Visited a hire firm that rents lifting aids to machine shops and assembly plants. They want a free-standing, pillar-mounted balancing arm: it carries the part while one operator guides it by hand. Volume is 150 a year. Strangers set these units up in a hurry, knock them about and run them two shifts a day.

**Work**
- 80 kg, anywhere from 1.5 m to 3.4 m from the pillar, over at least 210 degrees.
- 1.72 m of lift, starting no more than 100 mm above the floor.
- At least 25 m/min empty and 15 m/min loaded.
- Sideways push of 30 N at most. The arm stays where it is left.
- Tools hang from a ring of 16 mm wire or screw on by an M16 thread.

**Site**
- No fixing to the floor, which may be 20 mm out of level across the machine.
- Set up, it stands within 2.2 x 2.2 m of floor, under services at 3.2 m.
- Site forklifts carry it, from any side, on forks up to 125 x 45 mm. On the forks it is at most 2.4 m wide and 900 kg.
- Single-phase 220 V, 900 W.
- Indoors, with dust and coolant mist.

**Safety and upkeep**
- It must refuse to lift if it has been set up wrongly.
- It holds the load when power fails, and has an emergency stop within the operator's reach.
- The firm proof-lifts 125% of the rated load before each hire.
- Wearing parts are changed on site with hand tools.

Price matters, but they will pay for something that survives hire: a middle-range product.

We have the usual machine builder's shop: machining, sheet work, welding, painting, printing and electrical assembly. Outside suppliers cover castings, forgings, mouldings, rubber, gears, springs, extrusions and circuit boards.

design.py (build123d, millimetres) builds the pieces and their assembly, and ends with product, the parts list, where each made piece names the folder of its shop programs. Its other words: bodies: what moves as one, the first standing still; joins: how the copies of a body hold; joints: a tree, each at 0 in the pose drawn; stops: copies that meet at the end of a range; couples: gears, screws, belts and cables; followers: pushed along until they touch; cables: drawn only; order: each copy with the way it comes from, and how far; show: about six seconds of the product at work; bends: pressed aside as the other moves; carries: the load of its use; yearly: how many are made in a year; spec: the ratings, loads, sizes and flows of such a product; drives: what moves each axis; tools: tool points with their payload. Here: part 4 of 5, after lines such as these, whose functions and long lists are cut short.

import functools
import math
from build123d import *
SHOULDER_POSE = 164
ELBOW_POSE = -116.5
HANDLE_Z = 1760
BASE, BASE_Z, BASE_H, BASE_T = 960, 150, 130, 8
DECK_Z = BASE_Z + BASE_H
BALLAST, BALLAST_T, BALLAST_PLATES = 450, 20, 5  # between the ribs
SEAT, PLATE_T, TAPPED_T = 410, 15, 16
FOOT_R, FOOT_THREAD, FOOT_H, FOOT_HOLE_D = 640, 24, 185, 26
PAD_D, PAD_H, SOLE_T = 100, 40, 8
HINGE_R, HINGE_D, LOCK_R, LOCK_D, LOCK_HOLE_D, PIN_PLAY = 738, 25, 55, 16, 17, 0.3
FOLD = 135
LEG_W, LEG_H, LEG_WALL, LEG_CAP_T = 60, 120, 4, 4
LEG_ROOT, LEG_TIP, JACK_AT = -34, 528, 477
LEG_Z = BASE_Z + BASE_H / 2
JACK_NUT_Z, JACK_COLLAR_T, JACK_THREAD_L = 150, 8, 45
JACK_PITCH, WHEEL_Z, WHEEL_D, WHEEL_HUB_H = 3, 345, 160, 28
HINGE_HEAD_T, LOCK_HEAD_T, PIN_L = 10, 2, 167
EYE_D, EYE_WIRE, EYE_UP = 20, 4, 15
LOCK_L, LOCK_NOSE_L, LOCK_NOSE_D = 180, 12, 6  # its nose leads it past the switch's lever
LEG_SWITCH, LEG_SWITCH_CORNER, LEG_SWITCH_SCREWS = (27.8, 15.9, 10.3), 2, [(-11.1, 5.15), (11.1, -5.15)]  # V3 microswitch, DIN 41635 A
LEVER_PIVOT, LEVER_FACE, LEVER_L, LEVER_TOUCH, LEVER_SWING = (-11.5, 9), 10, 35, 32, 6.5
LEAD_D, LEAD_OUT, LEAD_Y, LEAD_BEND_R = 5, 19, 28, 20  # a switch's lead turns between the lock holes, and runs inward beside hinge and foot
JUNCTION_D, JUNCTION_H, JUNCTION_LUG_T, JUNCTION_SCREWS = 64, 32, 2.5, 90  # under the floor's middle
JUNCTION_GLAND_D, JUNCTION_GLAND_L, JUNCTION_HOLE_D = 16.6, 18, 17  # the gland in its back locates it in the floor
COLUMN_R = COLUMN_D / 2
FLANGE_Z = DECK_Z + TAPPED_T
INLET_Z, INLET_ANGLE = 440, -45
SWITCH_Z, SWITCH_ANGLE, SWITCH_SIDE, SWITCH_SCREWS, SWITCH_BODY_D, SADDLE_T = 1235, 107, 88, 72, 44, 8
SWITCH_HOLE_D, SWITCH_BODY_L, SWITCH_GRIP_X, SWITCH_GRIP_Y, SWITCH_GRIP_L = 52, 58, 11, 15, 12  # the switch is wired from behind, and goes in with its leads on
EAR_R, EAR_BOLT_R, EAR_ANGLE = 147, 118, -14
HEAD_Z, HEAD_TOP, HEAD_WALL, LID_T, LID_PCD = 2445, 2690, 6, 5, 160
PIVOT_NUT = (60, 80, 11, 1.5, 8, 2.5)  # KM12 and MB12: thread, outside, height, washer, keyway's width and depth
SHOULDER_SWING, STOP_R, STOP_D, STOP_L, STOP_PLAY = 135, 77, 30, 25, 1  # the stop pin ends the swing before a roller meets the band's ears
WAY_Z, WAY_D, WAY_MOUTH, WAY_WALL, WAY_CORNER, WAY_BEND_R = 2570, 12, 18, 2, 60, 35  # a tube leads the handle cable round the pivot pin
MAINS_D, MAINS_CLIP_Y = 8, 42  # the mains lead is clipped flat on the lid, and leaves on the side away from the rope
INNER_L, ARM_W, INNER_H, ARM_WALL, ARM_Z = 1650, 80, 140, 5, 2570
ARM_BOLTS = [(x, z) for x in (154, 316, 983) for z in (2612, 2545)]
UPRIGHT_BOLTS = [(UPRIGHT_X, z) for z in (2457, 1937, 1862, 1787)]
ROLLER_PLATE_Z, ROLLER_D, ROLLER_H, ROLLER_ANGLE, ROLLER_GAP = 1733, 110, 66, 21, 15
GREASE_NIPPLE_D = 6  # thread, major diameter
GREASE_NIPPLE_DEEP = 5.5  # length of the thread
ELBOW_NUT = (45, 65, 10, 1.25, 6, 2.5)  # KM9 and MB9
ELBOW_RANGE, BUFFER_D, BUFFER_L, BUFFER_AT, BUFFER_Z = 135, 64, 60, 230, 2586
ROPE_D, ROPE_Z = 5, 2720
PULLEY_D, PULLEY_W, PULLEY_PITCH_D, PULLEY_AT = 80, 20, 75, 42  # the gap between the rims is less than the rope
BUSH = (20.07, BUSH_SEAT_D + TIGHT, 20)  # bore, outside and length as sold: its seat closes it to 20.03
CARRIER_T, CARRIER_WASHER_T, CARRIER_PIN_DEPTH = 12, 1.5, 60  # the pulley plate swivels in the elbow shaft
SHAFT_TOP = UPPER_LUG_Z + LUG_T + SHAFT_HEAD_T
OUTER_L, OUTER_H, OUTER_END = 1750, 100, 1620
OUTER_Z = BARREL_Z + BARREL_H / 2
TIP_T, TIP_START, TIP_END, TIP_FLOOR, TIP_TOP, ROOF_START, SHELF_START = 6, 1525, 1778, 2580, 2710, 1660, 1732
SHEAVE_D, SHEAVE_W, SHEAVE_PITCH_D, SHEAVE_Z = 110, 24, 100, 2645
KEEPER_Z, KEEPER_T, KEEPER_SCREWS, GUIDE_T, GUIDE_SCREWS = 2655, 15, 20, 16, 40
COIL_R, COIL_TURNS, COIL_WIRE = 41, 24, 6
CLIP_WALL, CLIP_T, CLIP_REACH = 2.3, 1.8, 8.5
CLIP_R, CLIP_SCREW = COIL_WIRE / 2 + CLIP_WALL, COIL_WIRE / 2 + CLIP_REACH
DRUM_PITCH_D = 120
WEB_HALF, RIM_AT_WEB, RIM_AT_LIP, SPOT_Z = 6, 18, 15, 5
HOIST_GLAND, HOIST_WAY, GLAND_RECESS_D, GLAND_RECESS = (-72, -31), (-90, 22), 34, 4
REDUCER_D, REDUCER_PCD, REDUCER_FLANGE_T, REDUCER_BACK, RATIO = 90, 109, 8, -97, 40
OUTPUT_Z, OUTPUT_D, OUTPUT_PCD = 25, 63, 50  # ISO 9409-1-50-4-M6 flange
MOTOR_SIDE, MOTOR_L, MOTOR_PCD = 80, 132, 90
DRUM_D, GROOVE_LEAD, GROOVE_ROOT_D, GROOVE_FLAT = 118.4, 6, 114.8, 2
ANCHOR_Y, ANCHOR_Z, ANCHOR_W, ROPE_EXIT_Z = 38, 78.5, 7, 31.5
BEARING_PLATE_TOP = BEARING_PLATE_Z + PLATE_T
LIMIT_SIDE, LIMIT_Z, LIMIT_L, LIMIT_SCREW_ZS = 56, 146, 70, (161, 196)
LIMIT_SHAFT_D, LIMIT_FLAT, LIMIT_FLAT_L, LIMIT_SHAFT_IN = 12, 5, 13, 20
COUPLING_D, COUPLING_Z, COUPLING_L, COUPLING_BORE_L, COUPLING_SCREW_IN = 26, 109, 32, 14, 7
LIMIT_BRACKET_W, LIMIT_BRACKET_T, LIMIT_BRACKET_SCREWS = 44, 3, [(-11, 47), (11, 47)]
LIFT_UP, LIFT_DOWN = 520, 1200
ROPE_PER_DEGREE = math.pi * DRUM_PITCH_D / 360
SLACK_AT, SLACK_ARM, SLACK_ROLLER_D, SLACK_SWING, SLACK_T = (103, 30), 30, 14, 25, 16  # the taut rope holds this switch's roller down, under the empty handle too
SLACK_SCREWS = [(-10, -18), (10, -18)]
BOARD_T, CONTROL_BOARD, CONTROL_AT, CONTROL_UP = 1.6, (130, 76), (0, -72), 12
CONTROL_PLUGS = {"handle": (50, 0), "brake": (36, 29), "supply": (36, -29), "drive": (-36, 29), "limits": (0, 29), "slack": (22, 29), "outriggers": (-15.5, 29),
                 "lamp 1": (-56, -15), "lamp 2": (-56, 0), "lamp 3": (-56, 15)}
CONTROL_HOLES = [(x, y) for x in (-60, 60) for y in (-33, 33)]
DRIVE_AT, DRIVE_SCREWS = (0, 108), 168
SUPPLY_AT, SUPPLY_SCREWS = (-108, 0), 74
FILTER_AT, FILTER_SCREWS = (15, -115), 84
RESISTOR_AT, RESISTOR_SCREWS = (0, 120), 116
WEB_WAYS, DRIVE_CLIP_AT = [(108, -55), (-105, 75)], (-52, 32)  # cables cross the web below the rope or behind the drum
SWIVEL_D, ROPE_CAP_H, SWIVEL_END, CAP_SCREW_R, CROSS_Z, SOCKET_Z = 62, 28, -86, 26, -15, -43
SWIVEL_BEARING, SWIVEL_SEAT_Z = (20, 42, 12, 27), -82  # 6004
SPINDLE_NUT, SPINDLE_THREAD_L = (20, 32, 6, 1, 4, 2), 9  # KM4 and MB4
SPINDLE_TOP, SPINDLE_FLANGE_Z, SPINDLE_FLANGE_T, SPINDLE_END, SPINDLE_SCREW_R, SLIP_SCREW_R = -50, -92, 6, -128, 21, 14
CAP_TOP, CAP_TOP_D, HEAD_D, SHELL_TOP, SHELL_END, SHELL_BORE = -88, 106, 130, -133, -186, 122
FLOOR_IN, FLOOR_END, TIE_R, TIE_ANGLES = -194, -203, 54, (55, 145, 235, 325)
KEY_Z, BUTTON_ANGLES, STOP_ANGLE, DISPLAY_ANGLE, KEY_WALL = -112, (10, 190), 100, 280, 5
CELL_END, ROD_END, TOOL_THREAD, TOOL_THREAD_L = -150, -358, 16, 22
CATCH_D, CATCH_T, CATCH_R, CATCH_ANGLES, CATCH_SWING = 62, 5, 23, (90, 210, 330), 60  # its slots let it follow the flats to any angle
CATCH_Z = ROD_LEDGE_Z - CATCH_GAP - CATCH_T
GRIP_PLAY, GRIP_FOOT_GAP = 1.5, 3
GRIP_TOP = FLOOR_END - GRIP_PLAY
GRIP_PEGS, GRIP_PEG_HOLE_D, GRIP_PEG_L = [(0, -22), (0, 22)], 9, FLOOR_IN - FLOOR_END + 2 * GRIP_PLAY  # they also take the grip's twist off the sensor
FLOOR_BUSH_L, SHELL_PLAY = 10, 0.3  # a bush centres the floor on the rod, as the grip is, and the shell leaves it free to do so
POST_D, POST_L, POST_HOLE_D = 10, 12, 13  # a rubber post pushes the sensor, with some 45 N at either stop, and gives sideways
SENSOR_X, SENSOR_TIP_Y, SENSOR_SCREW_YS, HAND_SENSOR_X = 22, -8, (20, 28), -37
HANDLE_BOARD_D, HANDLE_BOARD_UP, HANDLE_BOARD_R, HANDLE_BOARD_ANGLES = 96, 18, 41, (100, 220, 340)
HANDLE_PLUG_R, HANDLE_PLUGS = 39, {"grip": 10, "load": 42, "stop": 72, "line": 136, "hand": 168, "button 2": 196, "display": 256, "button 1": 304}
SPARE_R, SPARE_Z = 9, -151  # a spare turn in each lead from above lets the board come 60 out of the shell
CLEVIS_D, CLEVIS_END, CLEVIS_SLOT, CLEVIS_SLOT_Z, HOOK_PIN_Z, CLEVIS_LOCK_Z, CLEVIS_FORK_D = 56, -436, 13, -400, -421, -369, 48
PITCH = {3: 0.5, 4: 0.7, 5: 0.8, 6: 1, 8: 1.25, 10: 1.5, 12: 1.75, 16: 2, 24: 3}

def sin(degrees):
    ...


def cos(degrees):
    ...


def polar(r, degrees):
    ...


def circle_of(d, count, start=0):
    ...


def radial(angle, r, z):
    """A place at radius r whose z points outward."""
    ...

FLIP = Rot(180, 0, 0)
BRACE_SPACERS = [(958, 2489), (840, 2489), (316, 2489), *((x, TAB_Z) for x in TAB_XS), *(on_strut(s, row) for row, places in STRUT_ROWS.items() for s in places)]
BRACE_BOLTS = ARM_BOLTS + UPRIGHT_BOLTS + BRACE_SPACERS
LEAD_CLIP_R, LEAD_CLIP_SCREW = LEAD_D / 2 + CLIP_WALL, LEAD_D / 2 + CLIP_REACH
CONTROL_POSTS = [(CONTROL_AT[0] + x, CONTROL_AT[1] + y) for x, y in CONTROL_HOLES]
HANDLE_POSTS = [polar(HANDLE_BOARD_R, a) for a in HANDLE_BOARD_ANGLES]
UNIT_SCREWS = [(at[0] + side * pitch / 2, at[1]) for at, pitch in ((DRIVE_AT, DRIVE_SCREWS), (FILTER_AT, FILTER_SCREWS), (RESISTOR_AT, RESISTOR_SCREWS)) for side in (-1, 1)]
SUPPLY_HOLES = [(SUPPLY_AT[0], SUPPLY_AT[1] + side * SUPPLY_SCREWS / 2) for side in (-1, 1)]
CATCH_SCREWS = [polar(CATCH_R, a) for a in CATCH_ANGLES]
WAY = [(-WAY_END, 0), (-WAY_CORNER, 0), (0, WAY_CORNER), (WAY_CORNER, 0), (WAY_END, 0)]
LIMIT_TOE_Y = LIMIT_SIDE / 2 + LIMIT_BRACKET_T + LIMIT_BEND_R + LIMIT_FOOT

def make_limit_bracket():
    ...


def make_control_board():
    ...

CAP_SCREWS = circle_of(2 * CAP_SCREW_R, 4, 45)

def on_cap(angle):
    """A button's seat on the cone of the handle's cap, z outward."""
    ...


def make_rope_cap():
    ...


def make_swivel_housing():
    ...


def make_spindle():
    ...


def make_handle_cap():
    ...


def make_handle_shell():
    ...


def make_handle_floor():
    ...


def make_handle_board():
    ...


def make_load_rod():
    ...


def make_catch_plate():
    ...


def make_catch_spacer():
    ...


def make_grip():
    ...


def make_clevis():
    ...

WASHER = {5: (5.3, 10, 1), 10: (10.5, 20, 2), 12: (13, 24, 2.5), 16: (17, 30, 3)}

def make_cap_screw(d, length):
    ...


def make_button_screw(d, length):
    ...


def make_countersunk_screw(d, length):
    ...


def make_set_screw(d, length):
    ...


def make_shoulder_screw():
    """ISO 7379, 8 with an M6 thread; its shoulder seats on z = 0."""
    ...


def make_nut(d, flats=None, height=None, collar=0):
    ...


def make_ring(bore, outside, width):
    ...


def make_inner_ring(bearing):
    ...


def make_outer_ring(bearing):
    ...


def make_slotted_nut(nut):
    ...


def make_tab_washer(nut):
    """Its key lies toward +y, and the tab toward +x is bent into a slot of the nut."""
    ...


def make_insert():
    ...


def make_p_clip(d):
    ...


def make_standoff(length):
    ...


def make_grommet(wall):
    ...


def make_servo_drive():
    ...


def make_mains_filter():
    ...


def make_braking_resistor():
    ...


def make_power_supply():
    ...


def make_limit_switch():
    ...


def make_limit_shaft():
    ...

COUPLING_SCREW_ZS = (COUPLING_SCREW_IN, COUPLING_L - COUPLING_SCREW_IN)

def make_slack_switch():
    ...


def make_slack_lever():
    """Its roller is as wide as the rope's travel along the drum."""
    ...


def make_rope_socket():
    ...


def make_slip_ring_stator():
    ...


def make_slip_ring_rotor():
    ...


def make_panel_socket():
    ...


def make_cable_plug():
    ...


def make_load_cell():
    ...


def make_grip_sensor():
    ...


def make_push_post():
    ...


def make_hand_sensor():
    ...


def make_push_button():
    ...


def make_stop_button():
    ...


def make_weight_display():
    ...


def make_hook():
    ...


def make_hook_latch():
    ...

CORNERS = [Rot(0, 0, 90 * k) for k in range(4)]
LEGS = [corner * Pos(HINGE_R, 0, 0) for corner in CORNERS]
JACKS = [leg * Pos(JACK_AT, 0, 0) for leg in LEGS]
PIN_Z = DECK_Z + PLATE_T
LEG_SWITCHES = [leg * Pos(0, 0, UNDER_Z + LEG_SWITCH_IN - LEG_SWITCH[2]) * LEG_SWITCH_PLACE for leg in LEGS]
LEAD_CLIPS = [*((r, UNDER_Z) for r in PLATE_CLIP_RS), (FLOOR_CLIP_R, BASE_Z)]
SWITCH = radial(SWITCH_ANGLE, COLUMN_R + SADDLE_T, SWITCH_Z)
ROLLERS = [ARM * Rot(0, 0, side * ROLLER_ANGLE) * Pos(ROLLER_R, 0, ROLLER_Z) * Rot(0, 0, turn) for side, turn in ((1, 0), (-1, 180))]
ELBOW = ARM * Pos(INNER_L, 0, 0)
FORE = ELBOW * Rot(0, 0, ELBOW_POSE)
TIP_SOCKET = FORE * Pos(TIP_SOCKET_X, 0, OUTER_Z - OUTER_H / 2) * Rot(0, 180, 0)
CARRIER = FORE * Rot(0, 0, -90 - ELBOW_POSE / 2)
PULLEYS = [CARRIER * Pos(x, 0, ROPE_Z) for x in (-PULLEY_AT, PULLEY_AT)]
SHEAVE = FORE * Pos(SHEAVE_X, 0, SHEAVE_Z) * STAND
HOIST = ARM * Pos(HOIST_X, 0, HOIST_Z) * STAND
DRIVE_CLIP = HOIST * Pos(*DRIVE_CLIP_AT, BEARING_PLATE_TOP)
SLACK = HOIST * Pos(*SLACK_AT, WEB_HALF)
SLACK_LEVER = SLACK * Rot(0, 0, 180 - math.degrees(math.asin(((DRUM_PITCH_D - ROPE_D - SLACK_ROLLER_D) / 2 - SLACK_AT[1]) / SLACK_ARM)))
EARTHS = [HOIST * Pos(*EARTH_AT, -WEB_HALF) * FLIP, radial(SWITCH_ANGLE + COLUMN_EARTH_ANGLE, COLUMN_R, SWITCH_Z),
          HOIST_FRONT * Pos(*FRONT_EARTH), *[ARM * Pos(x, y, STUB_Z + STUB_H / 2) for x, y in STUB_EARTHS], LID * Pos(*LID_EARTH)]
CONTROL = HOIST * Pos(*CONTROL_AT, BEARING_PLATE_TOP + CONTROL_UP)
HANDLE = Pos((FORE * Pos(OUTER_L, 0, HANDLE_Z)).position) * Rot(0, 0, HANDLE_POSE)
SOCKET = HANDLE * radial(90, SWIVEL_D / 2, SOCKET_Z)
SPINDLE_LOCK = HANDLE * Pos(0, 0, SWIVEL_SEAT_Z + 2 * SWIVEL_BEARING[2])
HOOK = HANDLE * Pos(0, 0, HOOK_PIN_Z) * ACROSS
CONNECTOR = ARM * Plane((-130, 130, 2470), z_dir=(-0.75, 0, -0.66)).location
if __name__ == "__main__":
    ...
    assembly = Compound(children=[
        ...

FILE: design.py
        HOIST * Pos(0, LIMIT_TOE_Y, BEARING_PLATE_TOP) * Rot(0, 0, -90) * make_limit_bracket(),  # Limit bracket-1
        *[HOIST * Pos(x, y, BEARING_PLATE_TOP + LIMIT_BRACKET_T) * make_cap_screw(4, 12) for x, y in LIMIT_BRACKET_SCREWS],  # Bracket screw
        HOIST * make_limit_switch(),  # Limit switch-1
        HOIST * make_limit_shaft(),  # Limit shaft-1
        *[HOIST * radial(90, LIMIT_SIDE / 2 + LIMIT_BRACKET_T, z) * make_cap_screw(4, 10) for z in LIMIT_SCREW_ZS],  # Switch screw
        DRIVE_CLIP * make_p_clip(COIL_WIRE),  # Cable clip-2
        DRIVE_CLIP * Pos(CLIP_SCREW, 0, CLIP_T) * make_button_screw(5, 8),  # Clip screw-2
        *[HOIST * Pos(x, y, WEB_HALF) * make_grommet(2 * WEB_HALF) for x, y in WEB_WAYS],  # Web grommet
        SLACK * make_slack_switch(),  # Slack switch-1
        SLACK_LEVER * make_slack_lever(),  # Slack lever-1
        *[SLACK * Pos(x, y, SLACK_T) * make_cap_screw(4, 25) for x, y in SLACK_SCREWS],  # Slack screw
        *[HOIST * Pos(x, y, BEARING_PLATE_TOP) * make_standoff(CONTROL_UP) for x, y in CONTROL_POSTS],  # Control standoff
        CONTROL * make_control_board(),  # Control board-1
        *[CONTROL * Pos(x, y, BOARD_T) * make_cap_screw(3, 6) for x, y in CONTROL_HOLES],  # Control screw
        HOIST * Pos(*DRIVE_AT, -WEB_HALF) * FLIP * make_servo_drive(),  # Servo drive-1
        HOIST * Pos(*FILTER_AT, -WEB_HALF) * FLIP * make_mains_filter(),  # Mains filter-1
        HOIST * Pos(*RESISTOR_AT, WEB_HALF) * make_braking_resistor(),  # Braking resistor-1
        HOIST * Pos(*SUPPLY_AT, -WEB_HALF) * FLIP * make_power_supply(),  # Power supply-1
        *[HOIST * Pos(x, y, side * (WEB_HALF + 2)) * Rot(90 - 90 * side, 0, 0) * make_cap_screw(4, 12) for (x, y), side in zip(UNIT_SCREWS, (-1, -1, -1, -1, 1, 1))],  # Unit screw
        *[HOIST * Pos(x, y, WEB_HALF) * make_cap_screw(3, 16) for x, y in SUPPLY_HOLES],  # Supply screw
        *[earth * make_ring(4.3, 8, 0.5) for earth in EARTHS],  # Earth lock washer
        *[earth * Pos(0, 0, 0.5) * make_ring(4.3, 9, 0.8) for earth in EARTHS],  # Earth lug
        *[earth * Pos(0, 0, 1.3) * make_cap_screw(4, 8) for earth in EARTHS],  # Earth screw

        HANDLE * make_rope_socket(),  # Rope socket-1
        HANDLE * make_rope_cap(),  # Rope cap-1
        HANDLE * radial(0, 22, CROSS_Z) * make_cap_screw(8, 45),  # Cross screw-1
        *[HANDLE * Pos(*at) * make_cap_screw(5, 40) for at in CAP_SCREWS],  # Rope cap screw
        HANDLE * make_swivel_housing(),  # Swivel housing-1
        HANDLE * Pos(0, 0, -ROPE_CAP_H - 3) * make_slip_ring_stator(),  # Slip ring stator-1
        HANDLE * Pos(0, 0, -ROPE_CAP_H - 3) * make_slip_ring_rotor(),  # Slip ring rotor-1
        HANDLE * Pos(0, 0, SPINDLE_TOP - 7.5) * make_ring(6.7, 10.6, 7),  # Slip ring coupling-1
        *[HANDLE * Pos(0, side * SLIP_SCREW_R, -ROPE_CAP_H - 5) * FLIP * make_cap_screw(3, 8) for side in (-1, 1)],  # Slip ring screw
        *[place * make_panel_socket() for place in (SOCKET, TIP_SOCKET)],  # Panel socket
        *[place * make_cable_plug() for place in (SOCKET, TIP_SOCKET)],  # Cable plug
        *[HANDLE * Pos(0, 0, SWIVEL_SEAT_Z + k * SWIVEL_BEARING[2]) * make_outer_ring(SWIVEL_BEARING) for k in (0, 1)],  # Swivel outer ring
        *[HANDLE * Pos(0, 0, SWIVEL_SEAT_Z + k * SWIVEL_BEARING[2]) * make_inner_ring(SWIVEL_BEARING) for k in (0, 1)],  # Swivel inner ring
        HANDLE * make_spindle(),  # Spindle-1
        HANDLE * radial(145, 5.5, SPINDLE_FLANGE_Z - 12) * make_ring(4.6, 7.4, 8),  # Spindle grommet-1
        SPINDLE_LOCK * make_tab_washer(SPINDLE_NUT),  # Spindle tab washer-1
        SPINDLE_LOCK * Pos(0, 0, SPINDLE_NUT[3]) * make_slotted_nut(SPINDLE_NUT),  # Spindle nut-1
        HANDLE * make_handle_cap(),  # Handle cap-1
        *[HANDLE * Pos(x, y, CAP_TOP) * make_countersunk_screw(4, 10) for x, y in circle_of(2 * SPINDLE_SCREW_R, 3, 30)],  # Handle cap screw
        *[HANDLE * Pos(*polar(TIE_R, a), SHELL_TOP - 4) * FLIP * make_insert() for a in TIE_ANGLES],  # Cap insert
        *[HANDLE * on_cap(a) * make_push_button() for a in BUTTON_ANGLES],  # Push button
        HANDLE * on_cap(STOP_ANGLE) * make_stop_button(),  # Stop button-1
        *[HANDLE * on_cap(a) * Pos(0, 0, -KEY_WALL) * FLIP * make_nut(16, 19, 2.5) for a in (*BUTTON_ANGLES, STOP_ANGLE)],  # Button nut
        HANDLE * on_cap(DISPLAY_ANGLE) * make_weight_display(),  # Weight display-1
        HANDLE * make_handle_shell(),  # Handle shell-1
        HANDLE * make_handle_floor(),  # Handle floor-1
        HANDLE * Pos(0, 0, FLOOR_END) * make_ring(*BUSH[:2], FLOOR_BUSH_L),  # Floor bush-1
        *[HANDLE * Pos(*polar(TIE_R, a), SHELL_END - 3) * FLIP * make_cap_screw(4, 60) for a in TIE_ANGLES],  # Tie screw
        HANDLE * Pos(0, 0, (SPINDLE_END + CELL_END) / 2) * make_load_cell(),  # Load cell-1
        HANDLE * make_load_rod(),  # Load rod-1
        *[HANDLE * Pos(x, y, CATCH_Z + CATCH_T) * make_catch_spacer() for x, y in CATCH_SCREWS],  # Catch spacer
        HANDLE * Pos(0, 0, CATCH_Z) * make_catch_plate(),  # Catch plate-1
        *[HANDLE * Pos(x, y, CATCH_Z - 1) * make_ring(*WASHER[5]) for x, y in CATCH_SCREWS],  # Catch washer
        *[HANDLE * Pos(x, y, CATCH_Z - 1) * FLIP * make_cap_screw(5, 70) for x, y in CATCH_SCREWS],  # Catch screw
        *[HANDLE * Pos(x, y, FLOOR_IN) * make_standoff(HANDLE_BOARD_UP) for x, y in HANDLE_POSTS],  # Handle standoff
        HANDLE * Pos(0, 0, FLOOR_IN + HANDLE_BOARD_UP) * make_handle_board(),  # Handle board-1
        *[HANDLE * Pos(x, y, FLOOR_IN + HANDLE_BOARD_UP + BOARD_T) * make_cap_screw(3, 6) for x, y in HANDLE_POSTS],  # Handle board screw
        HANDLE * Pos(SENSOR_X, 0, FLOOR_IN) * make_grip_sensor(),  # Grip sensor-1
        *[HANDLE * Pos(SENSOR_X, y, FLOOR_IN + 7.5) * make_cap_screw(3, 12) for y in SENSOR_SCREW_YS],  # Sensor screw
        HANDLE * Pos(SENSOR_X, SENSOR_TIP_Y, GRIP_TOP) * make_push_post(),  # Push post-1
        HANDLE * Pos(SENSOR_X, SENSOR_TIP_Y, FLOOR_IN + 7.5) * make_cap_screw(3, 10),  # Post screw-1
        HANDLE * Pos(HAND_SENSOR_X, 0, FLOOR_END) * make_hand_sensor(),  # Hand sensor-1
        HANDLE * Pos(HAND_SENSOR_X, 0, FLOOR_IN) * make_nut(5, 8, 2.5),  # Sensor nut-1
        HANDLE * make_grip(),  # Grip-1
        *[HANDLE * Pos(0, 0, z) * make_ring(*BUSH) for z in (GRIP_TOP - BUSH[2] - 1.5, ROD_END + GRIP_FOOT_GAP + 1.5)],  # Grip bush
        *[HANDLE * Pos(x, y, GRIP_TOP) * make_shoulder_screw() for x, y in GRIP_PEGS],  # Grip peg
        HANDLE * make_clevis(),  # Clevis-1
        HANDLE * radial(180, TOOL_THREAD / 2 + 20, CLEVIS_LOCK_Z) * make_set_screw(6, 20),  # Clevis set screw-1
        HANDLE * radial(0, CLEVIS_FORK_D / 2, HOOK_PIN_Z) * make_cap_screw(10, 60),  # Hook bolt-1
        HANDLE * radial(180, CLEVIS_FORK_D / 2, HOOK_PIN_Z) * make_nut(10, collar=3),  # Hook nut-1
        HOOK * make_hook(),  # Hook-1
        HOOK * make_hook_latch(),  # Hook latch-1
    ])


# ---------------------------------------------------------------- the product

BLUE, RED, ZINC, BLACK = "#1f3fa8 paint", "#c8341e paint", "zinc steel", "black plastic"
S235, S355, C45, ALU, POM = "mild steel S235", "structural steel S355", "steel C45", "aluminium 6061-T6", "acetal (POM)"
X, Y, Z = (1, 0, 0), (0, 1, 0), (0, 0, 1)


def at(frame, x=0, y=0, z=0):
    return [round(v, 3) for v in (frame * Pos(x, y, z)).position]


def way(frame, direction, sign=1):
    return [round(sign * v, 6) for v in (frame * Pos(*direction)).position - frame.position]


def each(name, *numbers):
    """Copies of a piece: all of a count, or those from one number to another."""
    first, last = numbers if len(numbers) == 2 else (1, *numbers)
    return [f"{name}-{k}" for k in range(first, last + 1)]


def ones(*names):
    return [f"{name}-1" for name in names]


def thread(male, d, start, end, pitch=None):
    start, end = ([0, 0, v] if isinstance(v, (int, float)) else list(v) for v in (start, end))
    return {"male": male, "d": d, "pitch": pitch or PITCH[d], "from": start, "to": end}


def made(material, finish, *names, **more):
    return {name: {"folder": name.lower().replace(" ", "_"), "material": material, "finish": finish, **more} for name in names}


def bought(name, finish, material, grams, *threads):
    return {"bought": name, "finish": finish, "material": material, "grams": grams, **({"threads": list(threads)} if threads else {})}


def standard(name, *pieces):
    return {piece: {"bought": name} for piece in pieces}


FOOT, JACK = "levelling foot M24, 100 mm swivel base with rubber sole, 2000 kg", "levelling screw M24 x 330 with square end, 100 mm swivel base with rubber sole, 2000 kg"
REDUCER = "planetary reducer 90 frame, flange output, 40:1, 130 N m"
MOTOR = "AC servo motor 220 V 750 W 3000 rpm 2.39 N m, 80 frame, with 24 V spring brake 2.4 N m and absolute encoder"
SLIP_RING, ISOLATOR = "capsule slip ring, 8 ways, 2 A", "rotary isolator 250 V 20 A, 2-pole, with earth terminal and two through terminals, plate 88 x 88"
PLAIN_BUSH = "wrapped plain bush 20 x 23 x 20, PTFE lined"
CAM_SWITCH = "geared cam limit switch 7.5:1, three worm-set cams with positive-break contacts, 24 V 2 A, shaft 12 with flat"
LEVER_SWITCH = "low-force position switch with sprung lever, closing at 10 degrees and 40 N mm, 52 mm roller and leads, 24 V 2 A"
MICROSWITCH = "sealed V3 microswitch IP67 with 35 mm stainless lever, normally open, 24 V 2 A, with a 1 m two-core lead"
EYE_HOOK = "grade 80 eye hook with safety latch, 500 kg"
BIG_TAPER, SMALL_TAPER = "taper roller bearing 30212, 60 x 110 x 23.75", "taper roller bearing 30209, 45 x 85 x 20.75"

pieces = {
    **made(S235, BLUE, "Deck", "Base floor", "Base side", "Base rib", "Cross rib", "Column seat", "Upper hinge plate", "Lower hinge plate", "Outrigger tube", "Outrigger cap",
           "Column", "Foot flange", "Gusset", "Top plate", "Pivot disc", "Head shell", "Cable guide", "Head lid", "Hoist stub", "Hoist plate", "Brace plate", "Brace spacer", "Upright", "Roller plate",
           "Buffer bracket", "Upper lug", "Lower lug", "Fork cheek", "Fork back", "Shaft keeper", "Pulley plate", "Crush sleeve", "Tip cheek", "Tip front", "Tip roof", "Tip shelf"),
    **made(S355, BLUE, "Hinge bush", "Jack nut", "Lower insert", "Upper insert", "Pivot hub", "Inner arm", "Outer arm", "Elbow barrel"),
    **made(S235, "steel", "Ballast plate"),
    **made(S355, "steel", "Carrier pin"),
    **made("alloy steel 42CrMo4", "steel", "Pivot pin"),
    **made("rubber", "#c01828 rubber", "Slew buffer"),  # polyurethane of 95 Shore A
    **made(C45, "blackened steel", "Hinge pin", "Drum", "Upper sleeve", "Lower sleeve", "Roller", "Pillar", "Drum shaft", "Stop pin"),
    **made(C45, ZINC, "Lock pin", "Sheave pin", "Pulley sleeve"),
    **made(C45, ZINC, "Load rod", threads=[thread(True, TOOL_THREAD, ROD_END - 4, ROD_END - TOOL_THREAD_L)]),
    **made(C45, ZINC, "Clevis", threads=[thread(False, TOOL_THREAD, ROD_END, ROD_END - 26)]),
    **made("alloy steel 42CrMo4", "blackened steel", "Elbow shaft", "Eccentric sleeve", "Spindle"),
    **made(S235, ZINC, "Sheave spacer", "Roller spacer", "Limit bracket", "Drag seat", "Catch spacer"),
    **made(S355, ZINC, "Catch plate"),
    **made("stainless steel 304", "stainless steel", "Roller band", "Lamp panel"),
    **made("phenolic laminate", "#6a4020 plastic", "Drag pad"),
    **made(POM, BLACK, "Rope guide", "Rope keeper", "Rope mouth", "Grip"),
    **made(POM, "#e8e2cc plastic", "Elbow pulley", "Tip sheave", "Keeper sleeve"),
    **made(ALU, BLUE, "Elbow cup"),
    **made(ALU, RED, "Hoist foot", "Handle floor"),
    **made(ALU, "aluminium", "Bearing plate"),
    **made(ALU, "#1c1c1e anodised", "Rope cap", "Swivel housing", "Handle shell"),
    **made("aluminium A356", RED, "Hoist frame"),
    **made("ABS V0", "#1c1c1e plastic", "Hoist cover"),
    **made("PA12", "#f0641e plastic", "Handle cap"),
    **made("PA12", "#e8b820 plastic", "Switch saddle"),
    **made("PA12", BLACK, "Lead hood"),
    **made("FR4", "green plastic", "Control board", "Handle board"),
    **standard("ISO4017 M16x40", "Flange bolt"), **standard("ISO4017 M16x100", "Roller bolt"), **standard("ISO4017 M10x45", "Hoist bolt"), **standard("ISO4017 M6x16", "Band bolt"),
    **standard("ISO4762 M10x60", "Hook bolt"), **standard("ISO4762 M8x45", "Cross screw"), **standard("ISO4762 M8x25", "Plate screw"),
    **standard("ISO4762 M8x20", "Pillar screw"), **standard("ISO4762 M6x30", "Drum screw"), **standard("ISO4762 M6x20", "Cup screw", "Reducer screw"),
    **standard("ISO4762 M5x40", "Rope cap screw"), **standard("ISO4762 M5x20", "Motor screw"), **standard("ISO4762 M4x60", "Tie screw"), **standard("ISO4762 M4x12", "Bracket screw", "Unit screw"),
    **standard("ISO4762 M4x8", "Earth screw"), **standard("ISO4762 M5x70", "Catch screw"), **standard("ISO4762 M3x16", "Supply screw", "Leg switch screw"), **standard("ISO4762 M3x12", "Sensor screw"), **standard("ISO4762 M3x8", "Slip ring screw"),
    **standard("ISO4762 M4x25", "Slack screw"), **standard("ISO4762 M3x10", "Post screw"), **standard("ISO4762 M3x6", "Control screw", "Handle board screw"), **standard("ISO4762 M4x10", "Switch screw"), **standard("ISO4762 M5x8", "Base clip screw", "Junction screw"),
    **standard("ISO7380 M10x30", "Pulley screw"), **standard("ISO7380 M6x16", "Handwheel screw", "Lid screw"), **standard("ISO7380 M5x30", "Isolator screw"), **standard("ISO7380 M5x8", "Clip screw"), **standard("ISO7380 M4x8", "Hood screw"),
    **standard("ISO7380 M5x25", "Guide screw", "Mouth screw"), **standard("MAGNET 15x3", "Level magnet"), **standard("ISO7380 M4x12", "Panel screw"), **standard("ISO10642 M4x10", "Handle cap screw"),
    **standard("ISO4026 M6x20", "Clevis set screw"), **standard("ISO4026 M4x8", "Coupling screw"), **standard("ISO2338 6x16", "Drum dowel"), **standard("INSERT M4x8", "Cap insert"),
    **standard("ISO4032 M12", "Brace nut"), **standard("ISO4032 M6", "Band nut"), **standard("ISO7040 M10", "Hook nut"),
    **standard("ISO4035 M24", "Foot nut"), **standard("ISO4035 M10", "Buffer nut"), **standard("ISO4035 M5", "Sensor nut"),
    **standard("ISO7089 M16", "Flange washer", "Roller washer"), **standard("ISO7089 M12", "Brace washer"), **standard("ISO7089 M10", "Hoist washer"), **standard("ISO7089 M5", "Catch washer"),
    **standard("BEARING 6205", "Roller outer ring", "Roller inner ring"), **standard("BEARING 6202", "Pulley outer ring", "Pulley inner ring"),
    **standard("BEARING 6204", "Sheave outer ring", "Sheave inner ring", "Drum outer ring", "Drum inner ring"), **standard("BEARING 6004", "Swivel outer ring", "Swivel inner ring"),
    "Cover screw": {"bought": "ISO7380 M4x12", "finish": "blackened steel"},
    "Brace bolt": {"bought": "ISO4762 M12x110", "finish": ZINC},
    "Drag screw": {"bought": "ISO4026 M5x16", "finish": ZINC},
    "Drag nut": {"bought": "ISO4035 M5", "finish": ZINC},
    **{name: bought("shoulder screw 8 x 12, M6, ISO 7379, 12.9", "blackened steel", "steel", 12, thread(True, 6, 0, -11)) for name in ("Grip peg", "Carrier screw")},
    "Keeper screw": {"bought": "ISO4762 M6x20", "finish": ZINC},
    "Cable gland": bought("nickel-plated brass cable gland M16 x 1.5", "chrome", "brass", 22, thread(True, 16, 0, -8, 1.5)),
    "Foot stud": bought(FOOT, "blackened steel", "steel", 510, thread(True, FOOT_THREAD, PAD_H, FOOT_H)),
    "Foot pad": bought(FOOT, "chrome", "steel", 600),
    "Foot sole": bought(FOOT, "#8a3a22 rubber", "rubber", 70),
    "Jack screw": bought(JACK, "blackened steel", "steel", 1100, thread(True, FOOT_THREAD, PAD_H, WHEEL_Z), thread(False, 6, WHEEL_Z + WHEEL_HUB_H - 1, WHEEL_Z + WHEEL_HUB_H - 18)),
    "Jack pad": bought(JACK, "chrome", "steel", 600),
    "Jack sole": bought(JACK, "#8a3a22 rubber", "rubber", 70),
    "Handwheel": bought("two-spoke handwheel 160 with handle, 14 mm square bore", BLACK, "bakelite", 420),
    "Handwheel washer": bought("end washer 6.4 x 24 x 2", ZINC, "steel", 7),
    "Lock pin washer": bought("end washer 6.4 x 24 x 2", ZINC, "steel", 7),
    "Eye bolt": bought("eye screw M6 x 10, eye 20", ZINC, "steel", 12, thread(True, 6, 0, -10)),
    "Hinge circlip": bought("shaft circlip DIN 471 25 x 1.2", "blackened steel", "spring steel", 2),
    "Pin circlip": bought("shaft circlip DIN 471 20 x 1.2", "blackened steel", "spring steel", 1.3),
    "Pulley circlip": bought("bore circlip DIN 472 35 x 1.5", "blackened steel", "spring steel", 3.3),
    "Sheave circlip": bought("bore circlip DIN 472 47 x 1.75", "blackened steel", "spring steel", 6),
    "Isolator": bought(ISOLATOR, "#e8b820 plastic", "PA6-GF30 V0", 210),
    "Isolator knob": bought(ISOLATOR, "#d02a1e plastic", "PA6", 25),
    "Spirit level": bought("magnetic spirit level 400 mm", "#a81e1e paint", "aluminium", 420),
    "Mains plug": bought("three-pin mains plug 250 V 10 A", BLACK, "PVC", 45),
    "Line connector": bought("in-line mains connector, 3 power and 2 signal poles, 250 V 16 A, IP67", "dark grey plastic", "PA6", 70),
    "Blind grommet": bought("blind rubber grommet for a 25 mm hole in a 5 mm wall", "black rubber", "rubber", 4),
    "Lid grommet": bought("rubber grommet for a 30 mm hole, 30 x 24, 5 mm panel", "black rubber", "rubber", 4),
    "Web grommet": bought("rubber grommet for a 30 mm hole, 30 x 24, 12 mm wall", "black rubber", "rubber", 6),
    "Grease nipple": bought("grease nipple M6, DIN 71412 A, straight", ZINC, ZINC, 3.1, thread(True, GREASE_NIPPLE_D, -GREASE_NIPPLE_DEEP, 0)),
    "Lead clip": bought("lined cable clip 8 mm for an M5 screw", ZINC, "steel", 6),
    "Cable clip": bought("lined cable clip 6 mm for an M5 screw", ZINC, "steel", 5),
    "Base clip": bought("lined cable clip 5 mm for an M5 screw", ZINC, "steel", 5),
    "Leg switch": bought(MICROSWITCH, BLACK, "PBT", 8),
    "Leg switch lever": bought(MICROSWITCH, "stainless steel", "stainless steel 304", 0.7),
    "Junction box": bought("round die-cast junction box 64 x 32, IP66, with back gasket, five M12 glands and five terminals", "aluminium", "aluminium", 160),
    "Shoulder cup": bought(BIG_TAPER, "ground steel", "bearing steel 100Cr6", 290),
    "Shoulder cone": bought(BIG_TAPER, "ground steel", "bearing steel 100Cr6", 590),
    "Elbow bearing cup": bought(SMALL_TAPER, "ground steel", "bearing steel 100Cr6", 158),
    "Elbow bearing cone": bought(SMALL_TAPER, "ground steel", "bearing steel 100Cr6", 322),
    "Shoulder seal": bought("rotary shaft seal 80 x 110 x 10, NBR", "black rubber", "rubber NBR", 85),
    "Elbow seal": bought("rotary shaft seal 60 x 85 x 8, NBR", "black rubber", "rubber NBR", 45),
    "Pivot nut": bought("slotted nut KM12, M60 x 2", "steel", "steel", 160, thread(False, PIVOT_NUT[0], 0, PIVOT_NUT[2], 2)),
    "Elbow nut": bought("slotted nut KM9, M45 x 1.5", "steel", "steel", 115, thread(False, ELBOW_NUT[0], 0, ELBOW_NUT[2], 1.5)),
    "Spindle nut": bought("slotted nut KM4, M20 x 1", "steel", "steel", 19, thread(False, SPINDLE_NUT[0], 0, SPINDLE_NUT[2], 1)),
    "Pivot tab washer": bought("tab washer MB12, DIN 5406", "steel", "steel", 25),
    "Elbow tab washer": bought("tab washer MB9, DIN 5406", "steel", "steel", 15),
    "Spindle tab washer": bought("tab washer MB4, DIN 5406", "steel", "steel", 4),
    "Buffer": bought("polyurethane crane buffer 64 x 60, stud M10", "#c01828 rubber", "rubber", 210, thread(True, 10, 0, -14)),
    "Reducer case": bought(REDUCER, "aluminium", "steel", 2900, *[thread(False, 5, (x, y, REDUCER_BACK), (x, y, REDUCER_BACK + 15)) for x, y in circle_of(MOTOR_PCD, 4, 45)]),
    "Reducer output": bought(REDUCER, "steel", "steel", 1000, *[thread(False, 6, (x, y, OUTPUT_Z), (x, y, OUTPUT_Z - 15)) for x, y in circle_of(OUTPUT_PCD, 4, 45)]),
    "Reducer input": bought(REDUCER, "steel", "steel", 250),
    "Servo motor": bought(MOTOR, "black paint", "aluminium", 2600),
    "Motor shaft": bought(MOTOR, "steel", "steel", 310),
    "Servo drive": bought("servo drive 220 V 750 W, 5.5 A, 16.9 A peak, with torque limit, over-torque trip, brake contact, ramped quick stop and travel inputs, safe torque off, RS-485 with watchdog", "dark grey plastic", "aluminium", 950),
    "Mains filter": bought("mains filter 250 V 10 A with fuse", "steel", "steel", 160),
    "Braking resistor": bought("aluminium-clad braking resistor 50 ohm 100 W with thermal cut-out", "aluminium", "aluminium", 110),
    "Power supply": bought("side-mounted mains power supply, 24 V 2.2 A out, fused", "aluminium", "aluminium", 230, *[thread(False, 3, (0, y, 0), (0, y, 6)) for y in (-SUPPLY_SCREWS / 2, SUPPLY_SCREWS / 2)]),
    "Limit switch": bought(CAM_SWITCH, "#e8b820 plastic", "PA6-GF30", 240, *[thread(False, 4, (0, LIMIT_SIDE / 2, z), (0, LIMIT_SIDE / 2 - 9, z)) for z in LIMIT_SCREW_ZS]),
    "Limit shaft": bought(CAM_SWITCH, "stainless steel", "stainless steel 304", 33),
    "Limit coupling": bought("Oldham coupling 26 x 32, bores 12, for set screws M4", "aluminium", "aluminium", 32, *[thread(False, 4, (COUPLING_D / 2, 0, z), (LIMIT_SHAFT_D / 2, 0, z)) for z in COUPLING_SCREW_ZS]),
    "Slack switch": bought(LEVER_SWITCH, BLACK, "PBT", 45),
    "Slack lever": bought(LEVER_SWITCH, "#e8e2cc plastic", "PA6", 16),
    "Earth lock washer": bought("serrated lock washer DIN 6798 A 4.3", ZINC, "spring steel", 0.1),
    "Earth lug": bought("crimp ring lug M4 for the earth wire", "tin", "copper", 0.4),
    "Fault lamp": bought("snap-in LED indicator 8 mm, 24 V", "#d02a1e plastic", "PC", 3),
    "Rope stop": bought("swaged stop sleeve for 5 mm wire rope", "copper", "copper", 9),
    "Rope socket": bought("swaged eye socket for 5 mm wire rope", "stainless steel", "stainless steel 316", 42),
    "Control standoff": bought("hexagon standoff M3 x 12, male-female", "brass", "brass", 2.5, thread(True, 3, 0, -6), thread(False, 3, 5, 12)),
    "Handle standoff": bought("hexagon standoff M3 x 18, male-female", "brass", "brass", 3.6, thread(True, 3, 0, -6), thread(False, 3, 11, 18)),
    "Push post": bought("rubber buffer 10 x 12, M3 male-female", "black rubber", "rubber", 2.2, thread(True, 3, 0, -6), thread(False, 3, POST_L - 4.5, POST_L)),
    "Slip ring stator": bought(SLIP_RING, BLACK, "PC", 12),
    "Slip ring rotor": bought(SLIP_RING, BLACK, "PC", 4),
    "Panel socket": bought("M12 panel socket, 8 pins, keyed, 2 A", "chrome", "brass", 14, thread(True, 12, 0, -9, 1), thread(True, 12, 4, 12, 1)),
    "Cable plug": bought("M12 angled cable plug, 8 pins, keyed, 2 A", BLACK, "PA6", 18, thread(False, 12, 4, 12, 1)),
    "Load cell": bought("in-line tension load cell 300 kg, M12 studs, 30 across flats, 5 V", "stainless steel", "stainless steel 304", 150, thread(True, 12, 11, 25), thread(True, 12, -11, -25)),
    "Grip sensor": bought("beam force sensor 50 N, 5 V", "aluminium", "aluminium", 9),
    "Hand sensor": bought("diffuse infrared sensor M5, 5 V, 120 mm range", "stainless steel", "stainless steel 304", 2.5, thread(True, 5, 0, 16)),
    "Grip bush": bought(PLAIN_BUSH, "bronze", "bronze", 15),
    "Carrier bush": bought(PLAIN_BUSH, "bronze", "bronze", 15),
    "Floor bush": bought("wrapped plain bush 20 x 23 x 10, PTFE lined", "bronze", "bronze", 7.5),
    "Carrier washer": bought("PTFE-lined thrust washer 22 x 38 x 1.5", "bronze", "bronze", 8),
    "Drag spring": bought("ten disc springs DIN 2093 A 16 in series, 12.5 free, 528 N at 11.2, 1000 N at 9.9", "blackened steel", "spring steel", 10),
    "Hinge shim": bought("shim rings DIN 988 25 x 35, stacked to 0.9 mm", "steel", "steel", 3.3),
    "Pin shim": bought("shim rings DIN 988 20 x 28, stacked to 0.9 mm", "steel", "steel", 2.1),
    "Cover washer": bought("EPDM sealing washer 4 x 7.5 x 2", "black rubber", "rubber", 0.1),
    "Cover gasket": bought("self-adhesive closed-cell EPDM foam strip 4 x 2", "black foam", "foam", 2),
    "Rope brush": bought("push-in nylon brush strip with barbed back, 12 mm", BLACK, "PA6", 2),
    "Slip ring coupling": bought("rubber hose 7 x 10.5, 7 long", "black rubber", "rubber", 0.4),
    "Spindle grommet": bought("rubber cable sleeve for a 7 mm hole", "black rubber", "rubber", 0.3),
    "Push button": bought("sealed push button 16 mm, momentary, 2 NO, 24 V 2 A", "stainless steel", "stainless steel 304", 14, thread(True, 16, 0, -16, 1)),
    "Stop button": bought("emergency stop button 16 mm, 24 mm head, twist release, 2 NC", "#d02a1e plastic", "PA6", 16, thread(True, 16, 0, -16, 1)),
    "Button nut": bought("hex lock nut M16x1, 19 across flats, 2.5 high", "chrome", "brass", 2.4, thread(False, 16, 0, 2.5, 1)),
    "Weight display": bought("three-digit LED display module 5 V, serial, with self-adhesive bezel", BLACK, "PC", 7),
    "Hook": bought(EYE_HOOK, "#c01828 paint", "alloy steel 42CrMo4", 290),
    "Hook latch": bought(EYE_HOOK, ZINC, "steel", 8),
}

FOUR, EARTH_PARTS = range(1, 5), ("Earth lock washer", "Earth lug", "Earth screw")
BOLTS, SPACERS = len(BRACE_BOLTS), len(BRACE_SPACERS)
bodies = {
    "base": [],
    "knob": ["Isolator knob-1"],
    "coupling": ["Line connector-1"],
    **{f"outrigger {k}": [f"Outrigger tube-{k}", f"Outrigger cap-{k}", f"Outrigger cap-{k + 4}", f"Hinge bush-{k}", f"Jack nut-{k}"] for k in FOUR},
    **{f"jack {k}": [f"{name}-{k}" for name in ("Jack screw", "Jack pad", "Jack sole", "Handwheel", "Handwheel washer", "Handwheel screw")] for k in FOUR},
    **{f"lock pin {k}": [f"Lock pin-{k}", f"Lock pin washer-{k}", f"Eye bolt-{k + 4}"] for k in FOUR},
    **{f"leg switch {k}": [f"Leg switch lever-{k}"] for k in FOUR},

    "inner arm": [
        *ones("Head shell", "Cable guide", "Stop pin", "Lower insert", "Upper insert", "Shoulder seal", "Head lid", "Lid grommet", "Lead hood", "Lead clip", "Hoist stub", "Hoist plate", "Inner arm",
              "Upright", "Roller plate", "Elbow barrel", "Grease nipple", "Rope brush", "Hoist frame", "Hoist foot", "Lamp panel", "Rope mouth", "Reducer case", "Servo motor", "Bearing plate", "Drum outer ring",
              "Limit bracket", "Limit switch", "Slack switch", "Control board", "Servo drive", "Mains filter", "Braking resistor", "Power supply"), *each("Cable gland", 2, 3), "Cable clip-2",
        *[f"{name}-{k}" for name in EARTH_PARTS for k in (1, 3, 4, 5, 6)],
        *[c for name in ("Shoulder cup", "Brace plate", "Eccentric sleeve", "Roller spacer", "Roller washer", "Roller bolt", "Buffer bracket", "Buffer", "Hood screw", "Elbow bearing cup", "Elbow seal",
                         "Hoist cover", "Mouth screw", "Bracket screw", "Slack screw", "Supply screw", "Buffer nut", "Cover gasket", "Clip screw", "Switch screw", "Web grommet") for c in each(name, 2)],
        *[c for name in ("Fault lamp", "Pillar", "Keeper sleeve", "Pillar screw", "Plate screw") for c in each(name, 3)],
        *[c for name in ("Lid screw", "Roller inner ring", "Hoist washer", "Hoist bolt", "Panel screw", "Reducer screw", "Motor screw", "Control standoff", "Control screw") for c in each(name, 4)],
        *each("Brace spacer", SPACERS), *each("Crush sleeve", BOLTS - SPACERS), *each("Brace washer", 2 * BOLTS), *each("Brace bolt", BOLTS), *each("Brace nut", BOLTS), *each("Cover washer", 8), *each("Cover screw", 8), *each("Unit screw", 6)],
    **{f"roller {k}": [f"Roller-{k}", f"Roller outer ring-{k}", f"Roller outer ring-{k + 2}"] for k in (1, 2)},
    "drum": [*ones("Drum", "Drum dowel", "Drum shaft", "Reducer output", "Drum inner ring", "Rope stop", "Limit coupling", "Limit shaft"), *each("Drum screw", 4), *each("Coupling screw", 2)],
    "rotor": ones("Motor shaft", "Reducer input"),
    "slack lever": ["Slack lever-1"],
    "outer arm": [
        *ones("Upper lug", "Lower lug", "Fork back", "Shaft keeper", "Carrier washer", "Elbow shaft", "Upper sleeve", "Lower sleeve", "Elbow tab washer", "Elbow nut", "Drag pad", "Elbow cup", "Outer arm", "Tip front", "Tip roof",
              "Tip shelf", "Rope keeper", "Rope guide", "Sheave inner ring", "Sheave pin", "Pin shim", "Pin circlip", "Blind grommet", "Cable clip"),
        *[c for name in ("Cup screw", "Drag spring", "Drag seat", "Drag screw", "Drag nut") for c in each(name, 4)], "Cable gland-4", "Panel socket-2", "Cable plug-2",
        *[c for name in ("Elbow bearing cone", "Fork cheek", "Carrier bush", "Tip cheek", "Keeper screw", "Guide screw", "Sheave spacer") for c in each(name, 2)]],
    "carrier": [*ones("Pulley plate", "Carrier pin", "Carrier screw"), *[c for name in ("Pulley inner ring", "Pulley sleeve", "Pulley screw") for c in each(name, 2)]],
    **{f"pulley {k}": [f"Elbow pulley-{k}", f"Pulley outer ring-{k}", f"Pulley circlip-{k}"] for k in (1, 2)},
    "sheave": ones("Tip sheave", "Sheave outer ring", "Sheave circlip"),
    "rope end": [*ones("Rope socket", "Rope cap", "Cross screw", "Swivel housing", "Slip ring stator", "Panel socket", "Cable plug"),
                 *each("Rope cap screw", 4), *each("Slip ring screw", 2), *each("Swivel outer ring", 2)],
    "handle": [
        *ones("Slip ring rotor", "Slip ring coupling", "Spindle grommet", "Catch plate", "Spindle", "Spindle tab washer", "Spindle nut", "Handle cap", "Stop button", "Weight display", "Handle shell", "Handle floor", "Load cell", "Load rod", "Handle board",
              "Grip sensor", "Hand sensor", "Sensor nut", "Push post", "Post screw", "Floor bush", "Grip", "Clevis", "Clevis set screw", "Hook bolt", "Hook nut"),
        *each("Swivel inner ring", 2), *each("Push button", 2), *each("Grip bush", 2), *each("Grip peg", 2), *each("Sensor screw", 2), *each("Cap insert", 4), *each("Tie screw", 4),
        *[c for name in ("Handle cap screw", "Button nut", "Handle standoff", "Handle board screw", "Catch spacer", "Catch washer", "Catch screw") for c in each(name, 3)]],
    "hook": ones("Hook", "Hook latch"),
}


def join(how, *pairs):
    return [[a, b, how] for a, b in pairs]


# Screws that no nut or lock washer holds take medium threadlocker. The load cell's studs are torqued to 30 N m between the flats; the clevis is seated by hand, and its set screw locks it.
joins = [
    # MAG fillet welds
    *join("weld", *[pair for k in FOUR for pair in (
        (f"Base side-{k}", "Deck-1"), (f"Base side-{k}", "Base floor-1"), (f"Base side-{k}", f"Base side-{k % 4 + 1}"),
        (f"Upper hinge plate-{k}", "Deck-1"), (f"Lower hinge plate-{k}", "Base floor-1"), (f"Hinge bush-{k}", f"Outrigger tube-{k}"),
        (f"Jack nut-{k}", f"Outrigger tube-{k}"), (f"Outrigger cap-{k}", f"Outrigger tube-{k}"), (f"Outrigger cap-{k + 4}", f"Outrigger tube-{k}"))],
        *[(web, other) for name, sides in (("Base rib", (2, 4)), ("Cross rib", (1, 3))) for web in each(name, 2) for other in ("Deck-1", "Base floor-1", *(f"Base side-{k}" for k in sides))],
        *[(web, other) for web in each("Base rib", 2) for other in each("Cross rib", 2)],
        *zip(each("Ballast plate", BALLAST_PLATES), ["Deck-1", *each("Ballast plate", BALLAST_PLATES)]),
        ("Column seat-1", "Deck-1"), ("Column-1", "Foot flange-1"), *[(g, other) for g in each("Gusset", 6) for other in ("Column-1", "Foot flange-1")],
        ("Top plate-1", "Column-1"), ("Pivot disc-1", "Top plate-1"), ("Pivot hub-1", "Top plate-1"), ("Pivot hub-1", "Pivot disc-1"),
        ("Cable guide-1", "Head shell-1"), ("Lower insert-1", "Head shell-1"), ("Upper insert-1", "Head shell-1"), ("Hoist stub-1", "Head shell-1"), ("Hoist plate-1", "Hoist stub-1"), ("Inner arm-1", "Head shell-1"),
        ("Elbow barrel-1", "Inner arm-1"), *[(b, "Inner arm-1") for b in each("Buffer bracket", 2)], ("Upright-1", "Roller plate-1"),
        *zip(each("Crush sleeve", BOLTS - SPACERS), len(ARM_BOLTS) * ["Inner arm-1"] + len(UPRIGHT_BOLTS) * ["Upright-1"]),
        ("Fork back-1", "Outer arm-1"), *[(c, other) for c in each("Fork cheek", 2) for other in ones("Outer arm", "Upper lug", "Lower lug")],
        ("Fork back-1", "Upper lug-1"), ("Fork back-1", "Lower lug-1"), ("Shaft keeper-1", "Upper lug-1"), ("Carrier pin-1", "Pulley plate-1"),
        *[(c, other) for c in each("Tip cheek", 2) for other in ones("Outer arm", "Tip front", "Tip roof", "Tip shelf")]),
    *join("press", ("Pivot pin-1", "Pivot hub-1"), ("Stop pin-1", "Lower insert-1"), ("Shoulder cup-1", "Lower insert-1"), ("Shoulder cup-2", "Upper insert-1"), ("Shoulder seal-1", "Lower insert-1"),
          *[(f"{name}-{k}", "Elbow barrel-1") for name in ("Elbow bearing cup", "Elbow seal") for k in (1, 2)],
          *[(f"Roller outer ring-{k}", f"Roller-{2 - k % 2}") for k in FOUR], *[(f"Pulley outer ring-{k}", f"Elbow pulley-{k}") for k in (1, 2)], ("Sheave outer ring-1", "Tip sheave-1"),
          ("Drum inner ring-1", "Drum shaft-1"), ("Drum dowel-1", "Reducer output-1"), ("Floor bush-1", "Handle floor-1"),
          *[(ring, "Swivel housing-1") for ring in each("Swivel outer ring", 2)], *[(bush, "Grip-1") for bush in each("Grip bush", 2)], *[(bush, "Elbow shaft-1") for bush in each("Carrier bush", 2)],
          ("Slip ring rotor-1", "Slip ring coupling-1"), ("Slip ring coupling-1", "Spindle-1"), ("Spindle grommet-1", "Spindle-1"), ("Rope brush-1", "Rope mouth-1")),
    *join("press", *[(insert, "Handle cap-1") for insert in each("Cap insert", 4)]),  # the knurled inserts are melted in
    *join("snap", *[(f"Hinge circlip-{k}", f"Hinge pin-{k}") for k in FOUR], ("Pin circlip-1", "Sheave pin-1"), ("Sheave circlip-1", "Tip sheave-1"),
          *[(f"Pulley circlip-{k}", f"Elbow pulley-{k}") for k in (1, 2)], ("Blind grommet-1", "Outer arm-1"),
          ("Lid grommet-1", "Head lid-1"), *[(grommet, "Hoist frame-1") for grommet in each("Web grommet", 2)],
          *[(lamp, "Lamp panel-1") for lamp in each("Fault lamp", 3)]),
    *join("clamp", ("Roller band-1", "Column-1")),
    *join("magnet", *[(magnet, "Column-1") for magnet in each("Level magnet", 2)]),
    *join("glue", ("Weight display-1", "Handle cap-1"), *[(gasket, "Hoist frame-1") for gasket in each("Cover gasket", 2)],
          *[(magnet, "Spirit level-1") for magnet in each("Level magnet", 2)], *[(buffer, "Pivot disc-1") for buffer in each("Slew buffer", 2)]),
]


def hinge(name, on, moves, frame, axis=Z, sign=1, **more):
    return {"name": name, "type": "hinge", "on": on, "moves": moves, "at": at(frame), "axis": way(frame, axis, sign), **more}


SHOULDER_RANGE = [EAR_ANGLE + 180 + side * SHOULDER_SWING - SHOULDER_POSE for side in (-1, 1)]
ELBOW_ENDS = [-ELBOW_RANGE - ELBOW_POSE, ELBOW_RANGE - ELBOW_POSE]
LEG_SWING = round(FOLD + math.degrees((HINGE_R * cos(45) - BASE / 2 - LEG_W / 2) / LEG_TIP), 1)
PIN_LIFT = LOCK_L - PLATE_T - 2
JACK_ENDS = [0, (JACK_NUT_Z - PAD_H) / JACK_PITCH * 360]  # from the floor up; a jack also goes 62 down, which lifts and levels the base

joints = [
    hinge("shoulder", "base", "inner arm", Pos(0, 0, ARM_Z), range=SHOULDER_RANGE),
    # The drag is set to 30 N m, and holds the elbow at any fold under full load against the rope and the inner arm's twist; its screws take up the pad's wear.
    hinge("elbow", "inner arm", "outer arm", ELBOW * Pos(0, 0, OUTER_Z), range=ELBOW_ENDS, holds_by=["Drag pad-1", "Elbow barrel-1"]),
    hinge("drum", "inner arm", "drum", HOIST * Pos(0, 0, OUTPUT_Z), sign=-1, range=[round(-LIFT_UP / ROPE_PER_DEGREE), round(LIFT_DOWN / ROPE_PER_DEGREE)]),
    {"name": "lift", "type": "cord", "on": "outer arm", "moves": "rope end", "at": at(FORE, OUTER_L, 0, SHEAVE_Z), "axis": [0, 0, -1], "range": [-LIFT_UP, LIFT_DOWN]},
    hinge("swivel", "rope end", "handle", HANDLE * Pos(0, 0, SWIVEL_SEAT_Z)),
    hinge("rotor", "inner arm", "rotor", HOIST * Pos(0, 0, REDUCER_BACK), sign=-1),
    hinge("slack lever", "inner arm", "slack lever", SLACK * Pos(0, 0, 3), sign=-1, range=[0, SLACK_SWING], holds_by="load"),
    hinge("hook", "handle", "hook", HOOK, slack=True),
    hinge("mains switch", "base", "knob", SWITCH, range=[0, 90]),
    {**hinge("coupling", "inner arm", "coupling", CONNECTOR, slack=True, range=[-5, 5]), "type": "ball"},  # it hangs in the mains lead
    hinge("carrier", "outer arm", "carrier", CARRIER * Pos(0, 0, SHAFT_TOP - CARRIER_PIN_DEPTH / 2)),
    hinge("sheave", "outer arm", "sheave", SHEAVE),
    *[hinge(f"pulley {k}", "carrier", f"pulley {k}", PULLEYS[k - 1]) for k in (1, 2)],
    *[hinge(f"roller {k}", "inner arm", f"roller {k}", ROLLERS[k - 1] * Pos(0, 0, ROLLER_H / 2)) for k in (1, 2)],
    *[{"name": f"lock pin {k}", "type": "slide", "on": "base", "moves": f"lock pin {k}", "at": at(LEGS[k - 1], LOCK_R, 0, LEG_Z), "axis": Z, "range": [0, PIN_LIFT], "comes_out": True} for k in FOUR],
    *[hinge(f"leg switch {k}", "base", f"leg switch {k}", LEG_SWITCHES[k - 1] * Pos(*LEVER_PIVOT, LEG_SWITCH[2] / 2), range=[0, LEVER_SWING]) for k in FOUR],
    *[hinge(f"outrigger {k}", "base", f"outrigger {k}", LEGS[k - 1] * Pos(0, 0, LEG_Z), range=[-LEG_SWING, LEG_SWING], after={f"lock pin {k}": PIN_LIFT, f"jack {k}": 3600}) for k in FOUR],
    *[{"name": f"jack {k}", "type": "screw", "on": f"outrigger {k}", "moves": f"jack {k}", "at": at(JACKS[k - 1], 0, 0, DECK_Z), "axis": Z, "pitch": JACK_PITCH, "range": JACK_ENDS} for k in FOUR],
]

stops = [
    *[{"joint": "shoulder", "at": end, "between": ["Stop pin-1", "Pivot disc-1"]} for end in SHOULDER_RANGE],
    *[{"joint": "elbow", "at": end, "between": [f"Fork cheek-{k}", f"Buffer-{k}"]} for end, k in zip(ELBOW_ENDS, (2, 1))],
    *[{"joint": f"jack {k}", "at": JACK_ENDS[1], "between": [f"Jack pad-{k}", f"Jack nut-{k}"]} for k in FOUR],
]

couples = [
    {"follows": "lift", "drive": "drum", "ratio": ROPE_PER_DEGREE, "drum": "Drum-1"},
    {"follows": "rotor", "drive": "drum", "ratio": RATIO, "between": ["Reducer input-1", "Reducer output-1"], "unit": True},
]


def leg(body, frame, *points):
    return [(body, Vector(at(frame, *point))) for point in points]


def cable(d, *legs, finish="black rubber"):
    """A cable through the points of its legs, each passed in the direction that its neighbours give."""
    points = [point for some in legs for point in some]
    steps = [b[1] - a[1] for a, b in zip(points, points[1:])]
    ways = [steps[0], *(a / a.length ** 2 + b / b.length ** 2 for a, b in zip(steps, steps[1:])), steps[-1]]
    return {"d": d, "finish": finish, "through": [[body, list(point), [round(v, 4) for v in heading.normalized()]] for (body, point), heading in zip(points, ways)]}


def in_hoist(d, *points, finish="black rubber"):
    return cable(d, leg("inner arm", HOIST, *points), finish=finish)


def in_handle(d, *points, body="handle"):
    return cable(d, leg(body, HANDLE, *points))


def from_control(plug):
    return [(CONTROL_AT[0] + CONTROL_PLUGS[plug][0], CONTROL_AT[1] + CONTROL_PLUGS[plug][1], BOARD_TOP + up) for up in (0, 16)]


def to_handle_board(plug, spare=True):
    turn = [(*polar(HANDLE_PLUG_R + SPARE_R * (1 - cos(45 * k)), HANDLE_PLUGS[plug] - 8 + k), SPARE_Z - SPARE_R * sin(45 * k)) for k in range(9) if spare]
    return turn + [(*polar(HANDLE_PLUG_R, HANDLE_PLUGS[plug]), HANDLE_TOP + up) for up in (14, 0)]


def from_isolator(side):
    """A mains lead from its cord grip, down or up, with a spare turn that lets the switch come out of the column."""
    grip, z = COLUMN_R + SADDLE_T - SWITCH_BODY_L - SWITCH_GRIP_L, SWITCH_Z + side * SWITCH_GRIP_X
    return leg("base", Rot(0, 0, SWITCH_ANGLE), (grip, 0, z), *[(grip - 15 - 40 * sin(a), 0, z + side * 40 * (1 - cos(a))) for a in (0, 30, 60)],
               *[(*polar(50, 200 + 60 * k), z + side * (110 + 45 * k)) for k in range(7)])


def from_leg_switch(k):
    """A leg switch's lead, through its clips to the junction box."""
    corner, mid, gland = CORNERS[k - 1], LEG_SWITCH[2] / 2, JUNCTION_D / 2 + JUNCTION_GLAND_L
    turn = [(LEG_SWITCH[0] / 2, 0, mid), *[(LEAD_OUT + LEAD_BEND_R * sin(a), LEAD_BEND_R * (1 - cos(a)), mid) for a in range(0, 91, 15)]]
    clipped = [(r + along, LEAD_Y, z - LEAD_CLIP_R) for r, z in LEAD_CLIPS for along in (8, -8)]
    return cable(LEAD_D, leg("base", LEG_SWITCHES[k - 1], *turn), leg("base", corner, *clipped, *[(gland + out, 0, BASE_Z - JUNCTION_H / 2) for out in (20, 0)]))


def from_junction():
    """The leg switches' cable, up the column to the isolator's third grip. Its spare turn lies outside the mains lead's."""
    grip = COLUMN_R + SADDLE_T - SWITCH_BODY_L - SWITCH_GRIP_L
    return cable(LEAD_D, leg("base", Rot(0, 0, SWITCH_ANGLE), (0, 0, BASE_Z + JUNCTION_GLAND_L), (0, 0, FLANGE_Z), (*polar(20, 70), INLET_Z), (*polar(65, 70), 800),
                                *[(*polar(75, 160 + 60 * k), SWITCH_Z - 110 - 45 * k) for k in range(4, -1, -1)],
                                *[(grip - 15 - 40 * sin(a), SWITCH_GRIP_Y + a / 4, SWITCH_Z - 40 * (1 - cos(a))) for a in (60, 30, 0)], (grip, SWITCH_GRIP_Y, SWITCH_Z)))


def tether(k, side):
    """One side of the twisted-link chain that lies on a hinge plate, from the hinge pin's eye to the lock pin's."""
    lie = Edge.make_spline([Vector(point) for point in TETHER])
    points = []
    for step in range(2 * TETHER_LINKS + 1):
        share = step / TETHER_LINKS / 2
        across = Plane(lie @ share, Vector(Z).cross(lie % share), lie % share)
        points.append(tuple(across.from_local_coords(polar(3.2 * side, 90 * step))))
    frame = LEGS[k - 1] * Pos(0, 0, PIN_Z)
    return cable(3, leg("base", frame, *points[:-4]), leg(f"lock pin {k}", frame, *points[-4:]), finish=ZINC)


TETHER_LINKS = 11
TETHER = [(0, 0, HINGE_HEAD_T + EYE_UP), (-12, 1, 23), (-27, 18, 10), (-20, 48, 6), (4, 66, 6), (34, 60, 6), (62, 44, 6), (LOCK_R + 24, 18, 8), (LOCK_R + 12, 1, 15), (LOCK_R, 0, LOCK_HEAD_T + EYE_UP)]
DRUM_R, SHEAVE_R, PULLEY_R = DRUM_PITCH_D / 2, SHEAVE_PITCH_D / 2, PULLEY_PITCH_D / 2
WOUND = [(*polar(DRUM_R, a), GROOVE_LEAD * a / 360) for a in range(13 * 360, round(ROPE_EXIT_Z / GROOVE_LEAD * 360) - 1, -30)]
WRAP = [(PULLEY_AT - PULLEY_R * cos(k * ELBOW_POSE / 4), PULLEY_R * sin(k * ELBOW_POSE / 4), ROPE_Z) for k in (2, 1, 0, -1, -2)]
ROPE_OFF = PULLEY_R - PULLEY_AT * cos(ELBOW_POSE / 2)
COIL_TOP, COIL_FOOT, COIL_STEPS = TIP_FLOOR - GUIDE_T - 16 - HANDLE_Z, 30, 6 * COIL_TURNS
COIL = [(*polar(COIL_R, 60 * k), COIL_FOOT + (COIL_TOP - COIL_FOOT) * (0.55 * (1 - k / COIL_STEPS) + 0.45 * (1 - k / COIL_STEPS) ** 2)) for k in range(COIL_STEPS + 1)]
BOARD_TOP, HANDLE_TOP = BEARING_PLATE_TOP + CONTROL_UP + BOARD_T, FLOOR_IN + HANDLE_BOARD_UP + BOARD_T
GLAND_X, GLAND_Z = HOIST_GLAND
EARTH_WIRE = "#8ab020 plastic"
GUIDED = [(*tuple(FilletPolyline(*WAY, radius=WAY_BEND_R) @ (k / 16))[:2], WAY_Z) for k in range(17)]
MAINS_Z, MAINS_BEND = HEAD_TOP + LID_T + MAINS_D / 2 + CLIP_WALL, 3.1 * MAINS_D
OVER_LID = [(0, y + MAINS_BEND * sin(a), MAINS_Z - MAINS_BEND * (1 - cos(a))) for y, turn in ((15, (-90, -60, -30, 0)), (40, (0,)), (75, (0,)), (96, (0, 30, 60))) for a in turn]
